**Car vent phone holder: product brief**

**What and why**
- A small holder that fixes to a blade of a car's air vent and keeps a phone in the driver's view.
- It is given away by companies as a promotional article, so it must suit whatever phone and car the receiver has.

**Volume and cost**
- 200,000 a year.
- A cheap product.

**What it must fit**
- Phones 65 to 75 mm wide and 7 to 12 mm thick, case included, up to 250 g.
- Vent blades 1.5 to 3 mm thick, upright or level.
- It must not scratch the phone or mark the blade.

**Use**
- The phone goes in and out without tools or buttons. Opening the holder fully takes 25 N at most.
- The phone can be turned between upright and landscape, and tilted at least 25° each way. It stays where it is put.

**Loads**
- The phone stays up at rest and on a bad road, reckoned as three times its weight.
- A 60 N pull on any moving part, or a 60 N push while fitting it to the vent, does no damage.

**Size and mass**
- Empty and closed: within 80 x 85 x 35 mm.
- 40 g at most, since the vent blade carries it.

**Environment**
- A parked car, summer and winter: -20 to 80 °C.

**Making it**
- The maker is an injection moulder with a hand assembly line.
- Moulds should open in a straight line. A moving side core is accepted only where a piece can't work without one.
- No time for adjusting holders one by one on the line.

# The design

## What the phone asks of each link

A 250 g phone weighs 2.5 N, or 7.5 N on a bad road. Three links carry it in turn, each with its own load:

- **Grip on the phone:** 7.5 N, along the pads or, in landscape, against the moving jaw.
- **Swivel:** the middle of a 12 mm thick phone lies 20 mm ahead of it and, if only one jaw moves, up to 9.5 mm to one side: 7.5 N x 22 mm = 0.17 N m.
- **Grip on the blade:** about 51 mm behind the phone's middle. That is 0.13 N m at rest and 0.38 N m on a bad road, before the holder's own weight.

The blade is the hardest link, so the cradle must be short and light.

## Choosing the three links

| Link | Option | Verdict |
|---|---|---|
| Phone | Two sprung jaws | Each needs 12 mm of travel and 25.5 mm of guide: 75 mm of slides, with about 46 mm between the jaws. They would have to pass each other |
| | Magnet | Needs a plate on most phones |
| | **One sprung jaw** | One slide, one fixed jaw moulded with the body |
| Swivel | Ball snapped into its socket | A 15 mm ball through a 14.3 mm mouth stretches the rim by 5%, and plastic alone would have to keep up the grip in the heat |
| | Ball with a threaded ring | Adjustable, but needs a threaded mould and a user who tightens it |
| | **Ball between two cones, pressed by steel washers** | More small parts, no adjusting |
| Blade | Hook drawn up by a screw | Holds best, but adds threaded parts and mass |
| | **One-piece lined clip** | Cheapest; its grip is limited |

## A 24 mm stroke in a 70 mm cradle

The pads' tips stand 54 mm apart when shut and 78 mm when open. This leaves 3 mm to spare for laying in a 75 mm phone. A stroke of 31 mm would leave 10 mm, but take up to 32 N to open, 7 N too much. The jaw's tongue is 49.5 mm long, so 25.5 mm stays inside at full opening. It runs between the body's front wall and the rear cover, with 0.2 mm of play on each side.

Two compression springs lie in windows of the tongue. Each has 0.5 mm wire, is 5.4 mm across and 63 mm long when free, and gives about 0.23 N/mm. Shut, they are 47.9 mm long and press with 2 x 0.23 x 15.1 = 7 N. Open, they are 23.9 mm long and press with 18 N. Springs this slender would buckle, so each sits on a 33 mm spigot.

A phone 65 mm wide meets the pads where they stand 56 mm apart when shut. The clamp is then 0.46 x (15.1 + 9) = 11 N. At a pad friction of 0.5, less 15% lost in the slide, two pads hold 9.4 N. The pads thicken toward the jaws' tips, so a phone that comes forward must push the jaws apart.

A bar across the tongue meets a rib of the body at 24 mm, before the coils close up. With 60 N on the jaw's tip, 21 mm from the middle of the tongue, the four rails (8.4 mm wide together, 5.1 mm deep) see 60 x 21 / 36 + 60 / 43 = 36 MPa. PC-ABS yields near 50 at room temperature.

## A swivel that keeps its grip in the heat

The ball drops in from inside onto a 15° cone. A floating cap with an 18° cone presses on its other side. Two nested wave washers, each giving 15 N at 0.8 mm high, push with 30 N. The cones multiply this to 116 N and 97 N. At a friction of 0.3 and a mean arm of 5.2 mm, the joint holds 0.3 x 213 x 5.2 = 0.33 N m in tilt.

A steel plate backs the washers and lies on the rim of the bore, so the rim sets their height. A collar on the cap meets the plate before the washers go flat. The 9.6 mm neck reaches the socket's rim at 32° of tilt.

## Three lines on a blade

The clip is a loop with two prongs, lined with soft TPE. Two ridges, 18.5 mm apart, face a bow on the other prong. A flat blade finds only 0.1 mm between them, so even a thin one is gripped. At an estimated 9 N/mm, blades of 1.5, 2 and 3 mm are pressed with 13, 17 and 26 N.

## Materials and processes

| Piece | Material | Process, and what it asks |
|---|---|---|
| Body, sliding jaw | PC-ABS, for heat | Two-part moulds; drafted jaw faces and pad slots open at the tip avoid side cores |
| Cover | PC-ABS | Moulded along the socket's axis; no undercut in the seat |
| Ball, socket cap | PC-ABS | Moulded along their axes; the ball parts at its equator, between the two contact lines |
| Clip | PC-ABS | Moulded along the loop's axis; one side core for the screw hole |
| Liner | TPE | Second shot onto the clip |
| Pads | TPU | Moulded, with a keel for the slot |
| Springs | Spring steel | Coiled, phosphated |
| Retainer plate | Stainless 301 | Stamped in one stroke, tumbled |

Bought: two wave washers of 15.3 x 18.6 x 0.2 mm and one 2.6 x 8 mm tapping screw.

## Closing it from behind

1. Lay the body face down, with a dry PTFE film on its slideways. Grease would creep to the ball.
2. Lay in the sliding jaw. Slide the springs onto their spigots and let them in behind their seats.
3. Drop ball, cap, washers and plate into the cover. Hold the plate down on its stop while the four studs are staked.
4. Key the lined clip into the ball and drive the screw from inside. Check the joint's stiffness and reject the loose ones.
5. Weld the cover in ultrasonically.
6. Glue in the pads.

## Check against the brief

| Target | Verdict |
|---|---|
| Phones 65 to 75 mm wide, 7 to 12 mm thick | Widths met: 54 to 78 mm at the pads' tips. 12 mm thick: met, jaws 17 mm deep. 7 mm thick: to be tested, since such a phone reaches only 2 mm past the pads' roots |
| 7.5 N at the pads | Met by calculation: 9.4 N on the narrowest phone |
| 0.17 N m at the swivel | Met near straight by a joint of nominal size: 0.33 N m. To be tested when tilted: beyond about 8° the ball's open rim passes part of the cap's contact line |
| Phone held on the blade | **Missed** on a bad road: on an upright 2 mm blade the clip holds about 0.23 N m at a friction of 1, against 0.38. At rest it needs a friction of 0.6 there, and 0.8 on a 1.5 mm blade. Level blades to be tested. The hook drawn up by a screw must take the clip's place, its pull worked out for 0.38 N m plus the holder's own weight and tested on a 1.5 mm blade, which must bear it; it adds threaded parts and has 7 g in hand |
| No tools or buttons; opens with 25 N | No tools or buttons: met. 25 N: not shown. At full opening, pulled at the tip with a slide friction of 0.15: 0.46 x (15.1 + 24) / (1 - 2 x 0.15 x 21 / 25.5) = 24 N. A 75 mm phone needs about 21 N. The pull is still to be measured, as a friction of 0.2 would make it 27 N; softer springs must then bring it down, for which the 9.4 N at the pads leaves some room |
| Tilt 25°, upright to landscape | Met: 32°, and the turn has no stop |
| 60 N pull on the jaw | Not shown. Against the stop the rails see 36 MPa, but an open jaw pulled forward, 28 mm beyond the body's front wall, bends them with 60 x 28 / 36 = 47 MPa. That is too near the yield of 50, which falls with heat: the rails must be made deeper, and worked out with the yield at 80 °C. To be tested: the cover's weld, which the tongue pries on, and the pull in a hot car |
| 60 N push or pull on the clip | To be tested; on a push the studs see only 5 MPa |
| Size and mass | Met: 70 x 77 x 32 mm within 80 x 85 x 35, and 33 g of 40 |
| No marks on phone or blade | To be tested; pads and lining are soft, but the phone's back lies on the body's hard plastic, which must be lined too if it scratches |
| -20 to 80 °C | To be tested |
| Straight-opening moulds | Met, but for the clip's screw hole |
| No adjusting on the line | Met; joints are sorted, not adjusted |
| Cheap, 200,000 a year | Not costed; pieces, moulds and hand assembly are to be priced at that volume before release |

Open until the hook takes its place: the clip is a plastic spring and will lose some grip in a hot car, while on a 3 mm blade it takes more than 25 N to pull off. Joints at the loose end of the moulding scatter may hold less than 0.17 N m, down to an estimated 0.07, and are rejected at step 4. Their share must be worked out from the moulding tolerances, and these tightened if it is too large. Known trade-offs: the jaw shuts on a hard stop. The jaws' thick corners may show sink marks.

The model that follows still has the one-piece clip and the 5.1 mm deep rails. Both must change before its release, the clip above all, because a dropped phone can land under the driver's pedals.

design.py (build123d, millimetres) builds the pieces and their assembly, and ends with product, the parts list, where each made piece names the folder of its shop programs.

FILE: design.py
"""Car vent phone holder: a sprung cradle on a ball joint, with a lined clip for a vent blade."""
from functools import cache
from math import cos, radians, sin, sqrt, tan

from build123d import *


DRAFT, FINE_DRAFT = 1, 0.5
WALL, PLAY, ROUND = 1.6, 0.2, 0.4

# Cradle: x runs from jaw to jaw, y from the crown of the back toward the phone, z from half height.
WIDTH, HEIGHT, DEPTH = 70, 31.6, 29.5
BACK_R, CORNER_R = 120, 13.5  # the back, seen from above
CROWN, BEVEL_Z = 1.5, 13.8  # the back falls away by CROWN up to the bevel
BEVEL_BACK, BEVEL_JAW = 3, 1.3  # width of the bevel on the back and on the jaws
EDGE_X, EDGE_Y, EDGE_BOW_R, EDGE_R = 30.1, 8.2, 220, 7  # inner edge of the top and bottom faces
JAW_LEAN = 3  # the outer faces of the jaws lean toward each other
JAW_X, ROOT_R = 29.2, 4  # their inner faces have draft instead, so that they need no side core
FRONT_Y, FRONT_Z = 12.5, 12  # flat face that the phone lies on
TIP_X, TIP_R, TIP_BOW, TIP_BEVEL = 31.7, 4.2, 0.8, 4.5  # the tips are bevelled outward of TIP_X
SEAM_X, SEAM_Y = 23, 7.2  # between body and sliding jaw
COVER_X, COVER_Z = -32.2, 12.6

# Pads: each stands PAD_ROOT proud of its jaw at the root and PAD_TIP at the tip.
PAD_Y, PAD_LENGTH, PAD_HEIGHT, PAD_R = 17.5, 11.5, 23.2, 2.5
PAD_ROOT, PAD_TIP, PAD_SEAT = 0.9, 2.3, 0.2
KEEL_LENGTH, KEEL_HEIGHT, RECESS = 3.8, 19, 1.9  # a keel lies in a slot of the jaw, and runs on past the root

# Slide and springs
STROKE, FLOOR_Y = 24, FRONT_Y - WALL
TONGUE_X, TONGUE_Y, TONGUE_Z, RAIL_R = -26.5, 5.6, 11, 1
STOP_X, STOP_WIDTH, STOP_BAR = 16, 1.6, 3
STOP_SLOT, SEAT, FORK = STOP_WIDTH + 2 * PLAY, 2, 2.2  # stop and forked spring seats also guide the tongue's rails
SPRING_Z, SPRING_D, SPRING_WIRE, SPRING_COILS, SPRING_FREE = 6.8, 5.4, 0.5, 24, 63  # the pair gives 7 N shut, 18 N open
SPRING_X, SPRING_Y = TONGUE_X + WALL, FLOOR_Y - PLAY - SPRING_D / 2
SPRING_FITTED, WINDOW = SEAM_X - SPRING_X, SPRING_D + 2 * PLAY
SPIGOT_LENGTH, SPIGOT_WIDTH, SPIGOT_DEPTH, SPIGOT_POINT = 33, 1.4, 3.8, 4  # it keeps the spring from buckling
RIB, RIB_Y, GUIDE_Y = 1.2, SPRING_Y - SPRING_D / 2 - PLAY, TONGUE_Y - PLAY
RAIL_Z, RAIL_RIB = (STOP_SLOT / 2 + SPRING_Z - WINDOW / 2) / 2, 2.6  # middle of an inner rail, and the rib that carries it on
APRON_X = 28.2  # the body's front wall runs on over the pockets of the sliding jaw

# Ultrasonic weld of the cover: each director melts down by 0.3 into its groove, until the skirt lands on the ledge.
LEDGE_Y, WELD_X, WELD_Z = 10, (TONGUE_X, SEAM_X - 1), 11.95
DIRECTOR, DIRECTOR_WIDTH, GROOVE, GROOVE_WIDTH = 0.55, 0.9, 0.25, 1

# Ball joint: the ball goes in from inside, and two nested wave washers wedge it between two cones with about 29 N, for 0.3 N m in tilt.
BALL_D, BALL_Y, BALL_END_D, NECK_D, TILT = 15, -1.3, 10.5, 9.6, 32
BALL_END_Y = BALL_Y - sqrt(BALL_D**2 - BALL_END_D**2) / 2
STEP_D, STEP_Y, CONE_D, RIM_D, RIM_Y = 24.8, -0.7, 21.2, 18.6, -3.6
SEAT_CONE, CAP_CONE = 15, -18  # half angles
BORE_D, CAP_PLAY, CAP_GATE = 19, 0.15, 0.5  # a flat keeps the cap's gate mark off the bore
WASHER_D, WASHER_BORE, WASHER_T, WASHERS = 18.6, 15.3, 0.2, 2  # stock wave washers for a 19 mm bore
WASHER_HIGH, WASHER_BITE = 1, 0.2  # the pair is 1.7 high when free and gives 43 N a mm; cones and plate give way by the bite
CAP_Y, WASHER_Y, CAP_CHAMFER = 0.4, 2.9, 0.5  # the chamfer clears the round of the bore's floor
CAP_DROP, CAP_LIFT = 1.1, 0.15  # the cap floats over the washers' whole stroke; its collar meets the plate before they take a set
BALL_FLAT, BALL_CORE_D, WEB_Y, HEAD_Y = 3.75, 9, -3.5, -2
KEY_D, KEY_FLATS, KEY_PLAY = 7.2, 6.2, 0.1  # the neck is keyed into the ball
SCREW_D, SCREW_LENGTH, SCREW_HEAD_D, SCREW_HEAD, PILOT_D = 2.6, 8, 4.9, 2.1, 2.1

# Retainer plate: it is held down on the rim of the bore, which sets the washer's height, while four studs are staked over it
PLATE_Y = WASHER_Y + WASHER_HIGH - WASHER_BITE
PLATE_LENGTH, PLATE_HEIGHT, PLATE_T, PLATE_R, PLATE_BORE = 26, 19.6, 0.6, 3, 13
STAKE_X, STAKE_Z, STAKE_D, STAKE_PAD_D, STAKE_HOLE_D = 10, 6, 2, 3.2, 2.2
STAKE_PROUD, STAKE_HEAD_D, STAKE_HEAD_R, STAKE_ROOM = 3, 4, 0.6, 4  # the staking tips, 5 across, have STAKE_ROOM round their axes

# Clip: each side of an outline is rows of (straight, radius, turn to the left), from the crown of the loop on.
CLIP_HEIGHT, CLIP_DRAFT, CLIP_TIP_R = 15.5, 1.5, 3.5
LOOP_Y, LONG_TIP_Y, SHORT_TIP_Y = -17.7, -47.3, -42.3
LOOP_R, SLOT_R, LINER = 9.2, 5.8, 0.9
OUTSIDE = [(0, LOOP_R, 114), (1.5, 16, -19)], [(0, LOOP_R, -135), (1.6, 11, 64)]
SLOT = [(0, SLOT_R, 109), (1.8, 20, -14)], [(0, SLOT_R, -129), (2.6, 14.5, 64)]
STUD_Y, STUD_D = -39.5, 1.6  # on the short prong, flush with the liner
# Two ridges on the long prong straddle the bow of the short one, so that a blade is held on three lines
RIDGE_X, RIDGE_YS, RIDGE_R, RIDGE_HEIGHT, PRONG_LEAN = -2.3, (-23.5, -42), 7, 12, 5


def lean(length, angle):
    return length * tan(radians(angle))


def block(x0, x1, y0, y1, height, z=0, draft=FINE_DRAFT):
    """A block that stands on the plane y0 and narrows toward y1."""
    with BuildPart() as solid:
        with BuildSketch(Plane(((x0 + x1) / 2, y0, z), x_dir=(1, 0, 0), z_dir=(0, y1 - y0, 0))):
            Rectangle(x1 - x0, height)
        extrude(amount=abs(y1 - y0), taper=draft)
    return solid.part


def plan(z, x, y, bow_r, corner_r, angle=-FINE_DRAFT):
    """A U at height z: a bow through y, round corners, and sides that lean in by angle and pass x at half depth."""
    rear, tip = x + lean(DEPTH / 2 - y, angle), x - lean(DEPTH, angle)
    end = y + bow_r - sqrt(bow_r**2 - rear**2) if bow_r else y
    with BuildSketch(Plane.XY.offset(z)) as u:
        with BuildLine():
            Polyline((rear, end), (tip, 1.5 * DEPTH), (-tip, 1.5 * DEPTH), (-rear, end))
            if bow_r:
                ThreePointArc((-rear, end), (0, y), (rear, end))
            else:
                Line((-rear, y), (rear, y))
        make_face()
        fillet(u.vertices().sort_by(Axis.Y)[:2], corner_r)
    return u.sketch.face()


def back(z, inset, jaw_inset=None):
    """The outline of the back at height z, set in from the crown."""
    return plan(z, WIDTH / 2 - (jaw_inset or inset), inset, BACK_R - inset, CORNER_R - inset, JAW_LEAN)


@cache
def crowned(inset=0):
    """All that lies inside the crowned back, or inside a wall of that thickness."""
    with BuildPart() as solid:
        loft([back(-BEVEL_Z, inset + CROWN), back(0, inset), back(BEVEL_Z, inset + CROWN)])
    return solid.part


def bowed(root, tip, root_half, tip_half, tip_r):
    """The outline of a jaw or pad, with a bowed tip and round corners."""
    with BuildSketch() as view:
        with BuildLine():
            Polyline((tip - TIP_BOW, tip_half), (root, root_half), (root, -root_half), (tip - TIP_BOW, -tip_half))
            ThreePointArc((tip - TIP_BOW, -tip_half), (tip, 0), (tip - TIP_BOW, tip_half))
        make_face()
        fillet(view.vertices().group_by(Axis.X)[-1], tip_r)
    return view.sketch.face()


def side_view(x, depth):
    root, tip = (HEIGHT / 2 + lean(SEAM_Y - y, FINE_DRAFT) for y in (-1, depth - TIP_BOW))
    return Plane.YZ.offset(x) * bowed(-1, depth, root, tip, TIP_R)


@cache
def cradle():
    """The closed cradle as one solid."""
    top, beyond = HEIGHT / 2 + 0.1, WIDTH / 2 + 0.5
    edge, front = (EDGE_X, EDGE_Y, EDGE_BOW_R, EDGE_R), (JAW_X, FRONT_Y, 0, ROOT_R)
    with BuildPart() as solid:
        add(crowned())
        for side in (1, -1):  # bevels
            loft([back(side * BEVEL_Z, CROWN), back(side * top, CROWN + BEVEL_BACK, CROWN + BEVEL_JAW)])
        loft([side_view(-beyond, DEPTH - TIP_BEVEL), side_view(-TIP_X, DEPTH), side_view(TIP_X, DEPTH), side_view(beyond, DEPTH - TIP_BEVEL)],
             ruled=True, mode=Mode.INTERSECT)
        with BuildPart(mode=Mode.SUBTRACT) as room:  # the room for the phone
            loft([plan(-top, *edge), plan(-FRONT_Z, *front), plan(FRONT_Z, *front), plan(top, *edge)], ruled=True)
            fillet(room.faces().filter_by(Plane.XZ).sort_by(Axis.Y)[0].edges().filter_by(Axis.X), 2)
        fillet(solid.edges(Select.NEW), ROUND)
    return solid.part


def beside_seam(side):
    """All that lies on one side of the seam, with draft both ways from the parting."""
    x, rear, front = SEAM_X + side * lean(DEPTH, FINE_DRAFT), SEAM_Y - DEPTH, SEAM_Y + DEPTH
    with BuildPart() as room:
        with BuildSketch():
            Polygon(*[(x, rear), (SEAM_X, SEAM_Y), (x, front), (side * WIDTH, front), (side * WIDTH, rear)][::-side], align=None)
        extrude(amount=HEIGHT, both=True)
    return room.part


def pad_place(side):
    """The floor of a jaw's slot at the pad's root; its z points at the other jaw."""
    slope = lean(1, FINE_DRAFT)
    return Plane((side * (JAW_X + RECESS), PAD_Y, 0), x_dir=(side * slope, 1, 0), z_dir=(-side, slope, 0))


def pad_outline():
    with BuildSketch() as face:
        add(bowed(0, PAD_LENGTH, PAD_HEIGHT / 2, PAD_HEIGHT / 2, PAD_R))
        Rectangle(2 * KEEL_LENGTH, KEEL_HEIGHT)
        fillet(face.vertices().filter_by_position(Axis.X, -KEEL_LENGTH - 1, 1), 2 * ROUND)
    return face.sketch


def recess(side, end, radius):
    """A pad's shallow seat, and the slot for its keel, which is open to the tip and runs round a radius into y = end."""
    with BuildPart() as room:
        with BuildSketch(Plane((side * (JAW_X + RECESS - DEPTH / 2), PAD_Y, 0), (1, 0, 0), (0, 1, 0))) as slot:
            Rectangle(DEPTH, KEEL_HEIGHT + 2 * PLAY)
        extrude(amount=DEPTH, taper=-FINE_DRAFT)
        extrude(slot.sketch, end - PAD_Y, taper=FINE_DRAFT)
        fillet(room.edges().group_by(Axis.Y)[0].sort_by(Axis.X)[-1 if side > 0 else 0], radius)
        with BuildSketch(pad_place(side).offset(RECESS - PAD_SEAT)):
            add(bowed(0, PAD_LENGTH, PAD_HEIGHT / 2, PAD_HEIGHT / 2, PAD_R))
            offset(amount=PLAY)
        extrude(amount=1)
    return room.part


def trough(end=SEAM_X + 1):
    """The room in the body, open to the back and to the right, and deeper in the left corner."""
    with BuildPart() as room:
        add(block(COVER_X - 0.1, end, -1, LEDGE_Y + 1.2, 2 * COVER_Z + PLAY))
        add(block(0.4 - JAW_X, WIDTH, FRONT_Y + 1, LEDGE_Y, HEIGHT), mode=Mode.SUBTRACT)
        add(block(-JAW_X, end, LEDGE_Y, FLOOR_Y, 2 * (TONGUE_Z + PLAY)))
        add(weld_lines(GROOVE, GROOVE_WIDTH))
    return room.part


def weld_lines(height, width, inset=0, draft=FINE_DRAFT):
    return [block(WELD_X[0] + inset, WELD_X[1] - inset, LEDGE_Y, LEDGE_Y + height, width, side * WELD_Z, draft) for side in (1, -1)]


def make_body():
    with BuildPart() as body:
        add(cradle())
        add(beside_seam(-1), mode=Mode.INTERSECT)
        add([trough(), recess(-1, PAD_Y - KEEL_LENGTH - 1, 1)], mode=Mode.SUBTRACT)
        add(block(SEAM_X - 1, APRON_X, FLOOR_Y, FRONT_Y, 2 * TONGUE_Z))  # apron
        for side in (1, -1):  # spring seats, forked for the spigots
            add(block(SEAM_X, SEAM_X + SEAT, FLOOR_Y, TONGUE_Y + 2 * PLAY, SPRING_D, side * SPRING_Z))
            add(block(STOP_X, APRON_X, TONGUE_Y, SPRING_Y + SPIGOT_DEPTH / 2 + 2 * PLAY, FORK, side * SPRING_Z), mode=Mode.SUBTRACT)
        add(block(STOP_X, SEAM_X - PLAY, FLOOR_Y, TONGUE_Y, STOP_WIDTH))  # open stop
    return body.part


def tongue():
    """Four rails round two spring windows, tied by the foot and the stop bar, with a spigot in each window."""
    from_left = (Align.MIN, Align.CENTER)
    with BuildPart() as legs:
        with BuildSketch(Plane.XZ.offset(-SEAM_Y), mode=Mode.PRIVATE) as frame:
            with Locations((TONGUE_X, 0)):
                Rectangle(SEAM_X + 1 - TONGUE_X, 2 * TONGUE_Z, align=from_left)
            with Locations((SPRING_X, SPRING_Z), (SPRING_X, -SPRING_Z)):
                Rectangle(WIDTH, WINDOW, align=from_left, mode=Mode.SUBTRACT)
            with Locations((SPRING_X, 0)):
                Rectangle(WIDTH, STOP_SLOT, align=from_left, mode=Mode.SUBTRACT)
            with Locations((STOP_X - STROKE - STOP_BAR, 0)):
                Rectangle(STOP_BAR, STOP_SLOT, align=from_left)
            fillet(frame.vertices().filter_by_position(Axis.X, SPRING_X - 1, 0), PLAY)
        for y in (TONGUE_Y - RAIL_R, FLOOR_Y - PLAY):  # draft both ways from the parting
            with BuildPart() as half:
                extrude(frame.sketch, SEAM_Y - y)
                draft(half.faces().filter_by(Plane.XZ, reverse=True), Plane((0, SEAM_Y, 0), z_dir=(0, y - SEAM_Y, 0)), FINE_DRAFT)
        with BuildSketch() as rear:  # the rails are rounded into the jaw, and the foot clears the curve of the cover
            Polygon((SEAM_X, 0), (SEAM_X, TONGUE_Y), (TONGUE_X + 1, TONGUE_Y), (TONGUE_X - 1, TONGUE_Y + 2), (TONGUE_X - 1, 0), align=None)
            fillet(rear.vertices().sort_by_distance((SEAM_X, TONGUE_Y))[0], RAIL_R - 0.1)
        extrude(amount=HEIGHT, both=True, mode=Mode.SUBTRACT)
        with BuildSketch(Plane.YZ.offset(SPRING_X + SPIGOT_LENGTH - SPIGOT_POINT)) as spigots:
            with Locations((SPRING_Y, SPRING_Z), (SPRING_Y, -SPRING_Z)):
                Rectangle(SPIGOT_DEPTH, SPIGOT_WIDTH)
        extrude(amount=SPIGOT_POINT - SPIGOT_LENGTH - 0.5)
        extrude(spigots.sketch, SPIGOT_POINT, taper=5)  # their points find the forks
    return legs.part


def make_sliding_jaw():
    with BuildPart() as jaw:
        add(cradle())
        add(beside_seam(1), mode=Mode.INTERSECT)
        add(recess(1, FLOOR_Y - PLAY, 2.3), mode=Mode.SUBTRACT)
        add(block(SEAM_X - 1, APRON_X + 2 * PLAY, PAD_Y, FLOOR_Y - PLAY, 2 * TONGUE_Z + 3 * PLAY), mode=Mode.SUBTRACT)  # for the apron
        add(tongue())
        with BuildPart(mode=Mode.SUBTRACT):  # pockets core out the corner, between two ribs that carry the inner rails on
            add(block(SEAM_X + SEAT + ROUND, APRON_X, FLOOR_Y, 0, 2 * TONGUE_Z + PLAY))
            add(block(APRON_X - 1, JAW_X + RECESS - ROUND, PAD_Y, 0, KEEL_HEIGHT))
            for side in (1, -1):
                add(block(SEAM_X - 1, APRON_X - 1, FLOOR_Y, 0, WINDOW, side * SPRING_Z))
                add(block(SEAM_X, WIDTH, 0, DEPTH, RAIL_RIB, side * RAIL_Z), mode=Mode.SUBTRACT)
            add(crowned(WALL + ROUND), mode=Mode.INTERSECT)
    return jaw.part


def cone(y, angle):
    """The point at y on a cone that touches the ball."""
    return BALL_D / 2 / cos(radians(angle)) + lean(y - BALL_Y, angle), y


def socket():
    """The ball's conical seat, and the bore for cap and washer."""
    floor = CAP_Y - CAP_DROP
    bore = BORE_D / 2 - lean(WASHER_Y - floor, DRAFT)
    with BuildPart() as room:
        with BuildSketch() as section:
            Polygon((0, RIM_Y), cone(RIM_Y, SEAT_CONE), cone(floor, SEAT_CONE), (bore, floor), (bore + lean(LEDGE_Y - floor, DRAFT), LEDGE_Y),
                    (0, LEDGE_Y), align=None)
            fillet(section.vertices().sort_by_distance((bore, floor))[0], ROUND)
        revolve(axis=Axis.Y)
    return room.part


def stake_places():
    return GridLocations(2 * STAKE_X, 2 * STAKE_Z, 2, 2)


def studs(y, diameter, height, radius=0):
    """Four studs or heads that stand on the plane y."""
    with BuildPart() as four:
        with BuildSketch(Plane.XZ.offset(-y)):
            with stake_places():
                Circle(diameter / 2)
        extrude(amount=height, dir=(0, 1, 0), taper=FINE_DRAFT)
        if radius:
            fillet(four.edges().group_by(Axis.Y)[-1], radius)
    return four.part


@cache
def cover_shell():
    """What staking and welding leave as it is."""
    with BuildPart() as cover:
        add(crowned())
        add(block(COVER_X + PLAY, SEAM_X - PLAY, LEDGE_Y, -1, 2 * COVER_Z - PLAY), mode=Mode.INTERSECT)
        with BuildSketch() as boss:
            Polygon((0, 2), (0, RIM_Y), (RIM_D / 2, RIM_Y), (CONE_D / 2, STEP_Y), (STEP_D / 2 - 0.4, STEP_Y), (STEP_D / 2, 2), align=None)
            fillet(boss.vertices().filter_by_position(Axis.X, RIM_D / 2, STEP_D / 2 - PLAY), 2 * ROUND)
        revolve(axis=Axis.Y)
        with BuildPart(mode=Mode.SUBTRACT):  # the room between the skirts
            add(crowned(WALL))
            for side in (1, -1):  # ribs back the springs, ledges guide the outer rails
                add(block(COVER_X, SEAM_X + 1, 0, RIB_Y, RIB, side * SPRING_Z), mode=Mode.SUBTRACT)
                add(block(COVER_X, SEAM_X + 1, 0, GUIDE_Y, WALL, side * TONGUE_Z), mode=Mode.SUBTRACT)
            add(block(COVER_X - 1, COVER_X + WALL, 0, FLOOR_Y, HEIGHT), mode=Mode.SUBTRACT)  # end walls; the right one bears on the inner rails
            for top, height in ((RIB_Y, HEIGHT), (GUIDE_Y, 2 * SPRING_Z - WINDOW)):
                add(block(SEAM_X - WALL, SEAM_X + 1, 0, top, height), mode=Mode.SUBTRACT)
            with Locations((SEAM_X, TONGUE_Y)):  # a chamfer clears the roots of the rails
                Box(1.5 * RAIL_R, 1.5 * RAIL_R, HEIGHT, rotation=(0, 0, 45))
            add(block(-STAKE_X - STAKE_ROOM, STAKE_X + STAKE_ROOM, TONGUE_Y, PLATE_Y, PLATE_HEIGHT))  # the ribs make room for plate and staking tips
            with BuildSketch(Plane.XZ.offset(-PLATE_Y)):  # wall of the socket
                Circle(TONGUE_Z + 2 * PLAY)
            extrude(amount=PLATE_Y, taper=-DRAFT, mode=Mode.SUBTRACT)
            add(studs(0, STAKE_PAD_D, PLATE_Y), mode=Mode.SUBTRACT)  # pads under the studs
            add(block(-WIDTH / 2, WIDTH / 2, LEDGE_Y + 1, 0, 2 * (TONGUE_Z + PLAY)), mode=Mode.INTERSECT)
        add(socket(), mode=Mode.SUBTRACT)
    return cover.part


def moulded_cover():
    """The cover as it leaves the mould: its studs and its directors are whole."""
    with BuildPart() as cover:
        add([cover_shell(), studs(PLATE_Y, STAKE_D, PLATE_T + STAKE_PROUD, ROUND)])
        add(weld_lines(DIRECTOR, DIRECTOR_WIDTH, PLAY, draft=38))
    return cover.part


def make_cover():
    with BuildPart() as cover:
        add([cover_shell(), studs(PLATE_Y, STAKE_D, PLATE_T)])
        add(studs(PLATE_Y + PLATE_T, STAKE_HEAD_D, RIB_Y - PLATE_Y - PLATE_T, STAKE_HEAD_R))  # the heads end level with the ribs
        add(weld_lines(GROOVE, GROOVE_WIDTH, PLAY))
    return cover.part


def make_retainer_plate():
    """It backs the wave washer; its bore clears the ball at full tilt."""
    with BuildPart() as plate:
        with BuildSketch():
            RectangleRounded(PLATE_LENGTH, PLATE_HEIGHT, PLATE_R)
            Circle(PLATE_BORE / 2, mode=Mode.SUBTRACT)
            with stake_places():
                Circle(STAKE_HOLE_D / 2, mode=Mode.SUBTRACT)
        extrude(amount=PLATE_T)
    return plate.part


def make_socket_cap():
    """It floats in the bore and hands the washer's push on to the ball."""
    rim, collar_r, top = BORE_D / 2 - CAP_PLAY, WASHER_BORE / 2 - 0.1, PLATE_Y - CAP_LIFT
    with BuildPart() as cap:
        with BuildSketch() as section:
            Polygon(cone(CAP_Y, CAP_CONE), (rim - lean(WASHER_Y - CAP_Y, DRAFT), CAP_Y), (rim, WASHER_Y), (collar_r, WASHER_Y), (collar_r, top),
                    cone(top, CAP_CONE), align=None)
            chamfer(section.vertices().sort_by_distance((rim, CAP_Y))[0], CAP_CHAMFER)
        revolve(axis=Axis.Y)
        split(bisect_by=Plane.YZ.offset(BORE_D / 2 - CAP_GATE), keep=Keep.BOTTOM)
    return cap.part


def make_wave_spring_washer():
    """One of the nested pair, which is drawn WASHER_BITE into the cap that it presses."""
    wave = (WASHER_HIGH - WASHERS * WASHER_T) / 2
    turns = [radians(angle) for angle in range(0, 360, 10)]
    edges = [Edge.make_spline([(d / 2 * cos(a), d / 2 * sin(a), wave + wave * cos(3 * a)) for a in turns], periodic=True) for d in (WASHER_BORE, WASHER_D)]
    with BuildPart() as washer:
        extrude(Face.make_surface_from_curves(*edges), WASHER_T, dir=(0, 0, 1))
    return washer.part

def key(play=0):
    """The end of the neck, with two flats."""
    with BuildPart() as stub:
        with BuildSketch(Plane.XZ.offset(-WEB_Y)):
            Circle(KEY_D / 2 + play)
            Rectangle(BALL_D, KEY_FLATS + 2 * play, mode=Mode.INTERSECT)
        extrude(amount=WEB_Y - BALL_END_Y, taper=-FINE_DRAFT)
    return stub.part

def make_ball():
    bore, core, rear = SCREW_D / 2 + PLAY, BALL_CORE_D / 2, BALL_Y + BALL_FLAT
    with BuildPart() as ball:
        with BuildSketch() as section:
            with Locations((0, BALL_Y)):
                Circle(BALL_D / 2)
            Polygon((bore, BALL_END_Y), (BALL_D, BALL_END_Y), (BALL_D, rear), (core + lean(rear - HEAD_Y, DRAFT), rear), (core, HEAD_Y), (bore, HEAD_Y),
                    align=None, mode=Mode.INTERSECT)
            fillet([*section.vertices().group_by(Axis.Y)[-1], section.vertices().sort_by_distance((core, HEAD_Y))[0]], 2 * ROUND)
        revolve(axis=Axis.Y)
        add(key(KEY_PLAY), mode=Mode.SUBTRACT)
    return ball.part


def make_screw():
    with BuildPart() as screw:
        Cylinder(SCREW_HEAD_D / 2, SCREW_HEAD, align=(Align.CENTER, Align.CENTER, Align.MIN))
        chamfer(screw.edges().sort_by(Axis.Z)[-1], 0.8)
        Cylinder(SCREW_D / 2, SCREW_LENGTH, align=(Align.CENTER, Align.CENTER, Align.MAX))
        chamfer(screw.edges().sort_by(Axis.Z)[0], 1)
    return screw.part


def make_pad():
    with BuildPart() as pad:
        with BuildSketch():
            add(pad_outline())
        extrude(amount=RECESS + PAD_TIP + 1, taper=DRAFT)
        split(bisect_by=Plane((0, 0, RECESS + PAD_ROOT), z_dir=(PAD_ROOT - PAD_TIP, 0, PAD_LENGTH)), keep=Keep.BOTTOM)
        fillet(pad.faces().sort_by(Axis.Z)[-1].edges(), ROUND)
        with BuildSketch():  # only the keel keeps the full depth
            Rectangle(HEIGHT, HEIGHT)
            Rectangle(HEIGHT, KEEL_HEIGHT - PLAY, mode=Mode.SUBTRACT)
        extrude(amount=RECESS - PAD_SEAT, mode=Mode.SUBTRACT)
    return pad.part


def outline(sides, inset=0):
    """An outline of the clip, drawn on past the tips."""
    with BuildSketch() as face:
        with BuildLine():
            ends = []
            for rows, hand in zip(sides, (1, -1)):
                at, way = Vector(0, LOOP_Y + rows[0][1] - inset), Vector(-hand, 0)
                for straight, radius, turn in rows:
                    if straight:
                        at = Line(at, at + way * straight) @ 1
                    arc = JernArc(at, way, radius - (inset if turn * hand > 0 else -inset), turn)
                    at, way = arc @ 1, arc % 1
                ends.append(Line(at, at + way * ((LONG_TIP_Y - 2 - at.Y) / way.Y)) @ 1)
            Line(*ends)
        make_face()
    return face.sketch.face()


def slot(inset):
    """The opening of the clip, narrowest at half height."""
    with BuildPart() as room:
        with BuildSketch(Plane.XY.offset(-CLIP_HEIGHT / 2 - 1)):
            add(outline(SLOT, inset))
        extrude(amount=CLIP_HEIGHT / 2 + 1, taper=FINE_DRAFT)
        mirror(about=Plane.XY)
    return room.part


@cache
def prongs():
    """Loop and prongs with their lining, as one solid."""
    top = CLIP_HEIGHT / 2
    with BuildPart() as solid:
        extrude(outline(OUTSIDE), top + 1, dir=(0, 0, 1), taper=CLIP_DRAFT)
        mirror(about=Plane.XY)
        add(slot(LINER), mode=Mode.SUBTRACT)
        with BuildPart(mode=Mode.INTERSECT):
            for tip_y, side in ((LONG_TIP_Y, -1), (SHORT_TIP_Y, 1)):
                with BuildSketch(Plane.YZ.offset(-0.5)) as view:
                    corner = tip_y + lean(top, 2 * CLIP_DRAFT)
                    Polygon((tip_y, 0), (corner, -top), (0, -top), (0, top), (corner, top), align=None)
                    fillet(view.vertices().group_by(Axis.X)[1], CLIP_TIP_R)
                extrude(amount=side * 2 * LOOP_R)
        fillet(solid.edges(Select.NEW), ROUND)
    return solid.part


@cache
def lining():
    """The liner's share of the prongs: their inside and the short tip, less a stud that keys it."""
    with BuildPart() as share:
        add(slot(0))
        with BuildSketch(Plane.YZ) as cap:
            Polygon((SHORT_TIP_Y + LINER, 0), (SHORT_TIP_Y + 2 * LINER, LOOP_R), (LONG_TIP_Y, LOOP_R), (LONG_TIP_Y, -LOOP_R),
                    (SHORT_TIP_Y + 2 * LINER, -LOOP_R), align=None)
        extrude(amount=LOOP_R)
        with BuildSketch(Plane.YZ):
            with Locations((STUD_Y, 0)):
                Circle(STUD_D / 2)
        extrude(amount=LOOP_R, mode=Mode.SUBTRACT)
    return share.part


def pilot():
    """The pilot hole for the screw."""
    with BuildPart() as hole:
        with BuildSketch(Plane.XZ.offset(SCREW_LENGTH + 0.7 - HEAD_Y)):
            Circle(PILOT_D / 2)
        extrude(amount=-SCREW_LENGTH, taper=-FINE_DRAFT)
    return hole.part


def make_clip():
    with BuildPart() as clip:
        add([prongs(), key()])
        with BuildSketch(Plane.XZ.offset(-BALL_END_Y)):  # neck
            Circle(NECK_D / 2)
        extrude(amount=BALL_END_Y - LOOP_Y - SLOT_R + 0.5)
        add([lining(), pilot()], mode=Mode.SUBTRACT)
    return clip.part


def make_liner():
    with BuildPart() as liner:
        add(prongs())
        for y in RIDGE_YS:
            crest = Location((RIDGE_X + lean(RIDGE_YS[0] - y, PRONG_LEAN), y, 0), PRONG_LEAN)
            with BuildSketch(crest):
                Circle(RIDGE_R, align=(Align.MAX, Align.CENTER))
            extrude(amount=RIDGE_HEIGHT / 2, both=True, taper=FINE_DRAFT)
        add(lining(), mode=Mode.INTERSECT)
    return liner.part


def make_spring():
    with BuildPart() as spring:
        with BuildSketch():
            Circle(SPRING_D / 2)
            Circle(SPRING_D / 2 - SPRING_WIRE, mode=Mode.SUBTRACT)
        extrude(amount=SPRING_FITTED)
    return spring.part


if __name__ == "__main__":
    MID = HEIGHT / 2
    up, pad, spring, washer = Location((0, 0, MID)), make_pad(), make_spring(), make_wave_spring_washer()
    assembly = Compound(children=[
        up * make_body(),  # Body-1
        up * make_cover(),  # Cover-1
        up * make_sliding_jaw(),  # Sliding jaw-1
        *[up * Location((SPRING_X, SPRING_Y, side * SPRING_Z), (0, 90, 0)) * spring for side in (-1, 1)],  # Spring
        *[up * Location(pad_place(side)) * pad for side in (-1, 1)],  # Pad
        up * make_socket_cap(),  # Socket cap-1
        *[up * Location((0, WASHER_Y - WASHER_BITE + n * WASHER_T, 0), (-90, 0, 0)) * washer for n in range(WASHERS)],  # Wave spring washer
        up * Location((0, PLATE_Y, 0), (-90, 0, 0)) * make_retainer_plate(),  # Retainer plate-1
        up * make_ball(),  # Ball-1
        up * Location((0, HEAD_Y, 0), (-90, 0, 0)) * make_screw(),  # Screw-1
        up * make_clip(),  # Clip-1
        up * make_liner(),  # Liner-1
    ])
    product = {
        "name": "Car vent phone holder",
        "yearly": 200000,
        "pieces": {
            "Body": {"folder": "body", "material": "PC-ABS", "finish": "black plastic"},
            "Cover": {"folder": "cover", "material": "PC-ABS", "finish": "black plastic", "set": True},
            "Sliding jaw": {"folder": "sliding_jaw", "material": "PC-ABS", "finish": "black plastic"},
            "Spring": {"folder": "spring", "material": "spring steel", "finish": "blackened steel"},
            "Pad": {"folder": "pad", "material": "TPU", "finish": "#6b6f74 plastic"},
            "Wave spring washer": {"bought": f"wave spring washer {WASHER_BORE} x {WASHER_D} x {WASHER_T}, 1.5 high, 15 N",
                                   "material": "spring steel", "finish": "bright steel", "grams": 0.14, "flexible": True},
            "Ball": {"folder": "ball", "material": "PC-ABS", "finish": "black plastic"},
            "Screw": {"bought": f"TAPPING {SCREW_D}x{SCREW_LENGTH}"},
            "Socket cap": {"folder": "socket_cap", "material": "PC-ABS", "finish": "black plastic"},
            "Retainer plate": {"folder": "retainer_plate", "material": "stainless spring steel 301", "finish": "bright steel"},
            "Clip": {"folder": "clip", "material": "PC-ABS", "finish": "black plastic"},
            "Liner": {"folder": "liner", "material": "TPE", "finish": "#555a66 plastic"},
        },
        "bodies": {
            "clip": ["Clip-1", "Liner-1", "Ball-1", "Screw-1"],
            "cradle": ["Body-1", "Cover-1", "Pad-1", "Spring-1", "Spring-2", "Socket cap-1", "Wave spring washer-1", "Wave spring washer-2",
                       "Retainer plate-1"],
            "jaw": ["Sliding jaw-1", "Pad-2"],
        },
        "joins": [
            ["Cover-1", "Body-1", "weld"],  # ultrasonic, with the horn on the body's flat front
            ["Cover-1", "Retainer plate-1", "stake"],  # a cold foot holds the plate on its stop until the four heads have set
            ["Pad-1", "Body-1", "glue"], ["Pad-2", "Sliding jaw-1", "glue"],
            ["Liner-1", "Clip-1", "overmould"],
        ],
        "joints": [
            {"name": "swivel", "type": "ball", "on": "clip", "moves": "cradle", "at": [0, BALL_Y, MID], "axis": [0, 1, 0],
             "range": {"tilt": [-TILT, TILT], "lean": [-TILT, TILT], "turn": [-180, 180]}, "holds_by": ["Socket cap-1", "Ball-1"]},
            {"name": "open", "type": "slide", "on": "cradle", "moves": "jaw", "at": [SEAM_X, SPRING_Y, MID], "axis": [1, 0, 0], "range": [0, STROKE]},
        ],
        "stops": [{"joint": "open", "at": at, "between": ["Sliding jaw-1", "Body-1"]} for at in (0, STROKE)],
        "springs": [{"copy": f"Spring-{n}", "from": ["jaw", [SPRING_X, SPRING_Y, z]], "to": ["cradle", [SPRING_X + SPRING_FITTED, SPRING_Y, z]]}
                    for n, z in ((1, MID - SPRING_Z), (2, MID + SPRING_Z))],
        "order": [
            {"put": ["Body-1"]},
            {"put": ["Sliding jaw-1"], "from": [0, -1, 0], "travel": 35},
            {"put": ["Spring-1", "Spring-2"], "from": [0, -1, 0], "travel": 15},  # slid onto their spigots, then squeezed behind the seats
            {"group": "lined clip", "steps": [{"put": ["Clip-1"]}, {"put": ["Liner-1"], "in_place": "poured"}]},
            {"group": "socket", "steps": [
                {"put": ["Cover-1"]},
                {"put": ["Ball-1"], "from": [0, 1, 0], "travel": 20},
                {"put": ["Socket cap-1"], "from": [0, 1, 0], "travel": 15},
                {"put": ["Wave spring washer-1"], "from": [0, 1, 0], "travel": 15},
                {"put": ["Wave spring washer-2"], "from": [0, 1, 0], "travel": 15},  # nested, wave in wave
                {"put": ["Retainer plate-1"], "from": [0, 1, 0], "travel": 15},
                {"put": ["@lined clip"], "from": [0, -1, 0], "travel": 15},
                {"put": ["Screw-1"], "from": [0, 1, 0], "travel": 25},
            ]},
            {"put": ["@socket"], "from": [0, -1, 0], "travel": 15},
            {"put": ["Pad-1"], "path": [[10, 0, 0], [0, 20, 0]]},
            {"put": ["Pad-2"], "path": [[-10, 0, 0], [0, 20, 0]]},
        ],
        "show": [
            {"move": {"open": STROKE}, "seconds": 1.2},
            {"move": {"open": 18}, "seconds": 0.6},
            {"move": {"swivel.tilt": 20}, "seconds": 0.8},
            {"move": {"swivel.turn": 90}, "seconds": 1.2},
            {"move": {"swivel.tilt": 0, "swivel.turn": 0}, "seconds": 1.4},
            {"move": {"open": 0}, "seconds": 0.8},
        ],
        "carries": [{"on": ["Pad-1", "Pad-2"], "newtons": 2.5}],  # a 250 g phone
        "stands": False,
        "mounted": ["Clip-1", "Liner-1"],  # not fixed: the clip holds on to a vent blade of 1.5 to 3 by friction
        "spec": {
            "size": [WIDTH, DEPTH - LONG_TIP_Y, HEIGHT], "grams": 33,
            "loads": [
                {"on": "Body-1", "newtons": 7.5, "way": [0, 0, -1], "at": [0, FRONT_Y, MID]},  # the phone on a bad road
                {"joint": "open", "newtons": 60},  # a hand that pulls the jaw against its stop
            ],
        },
    }
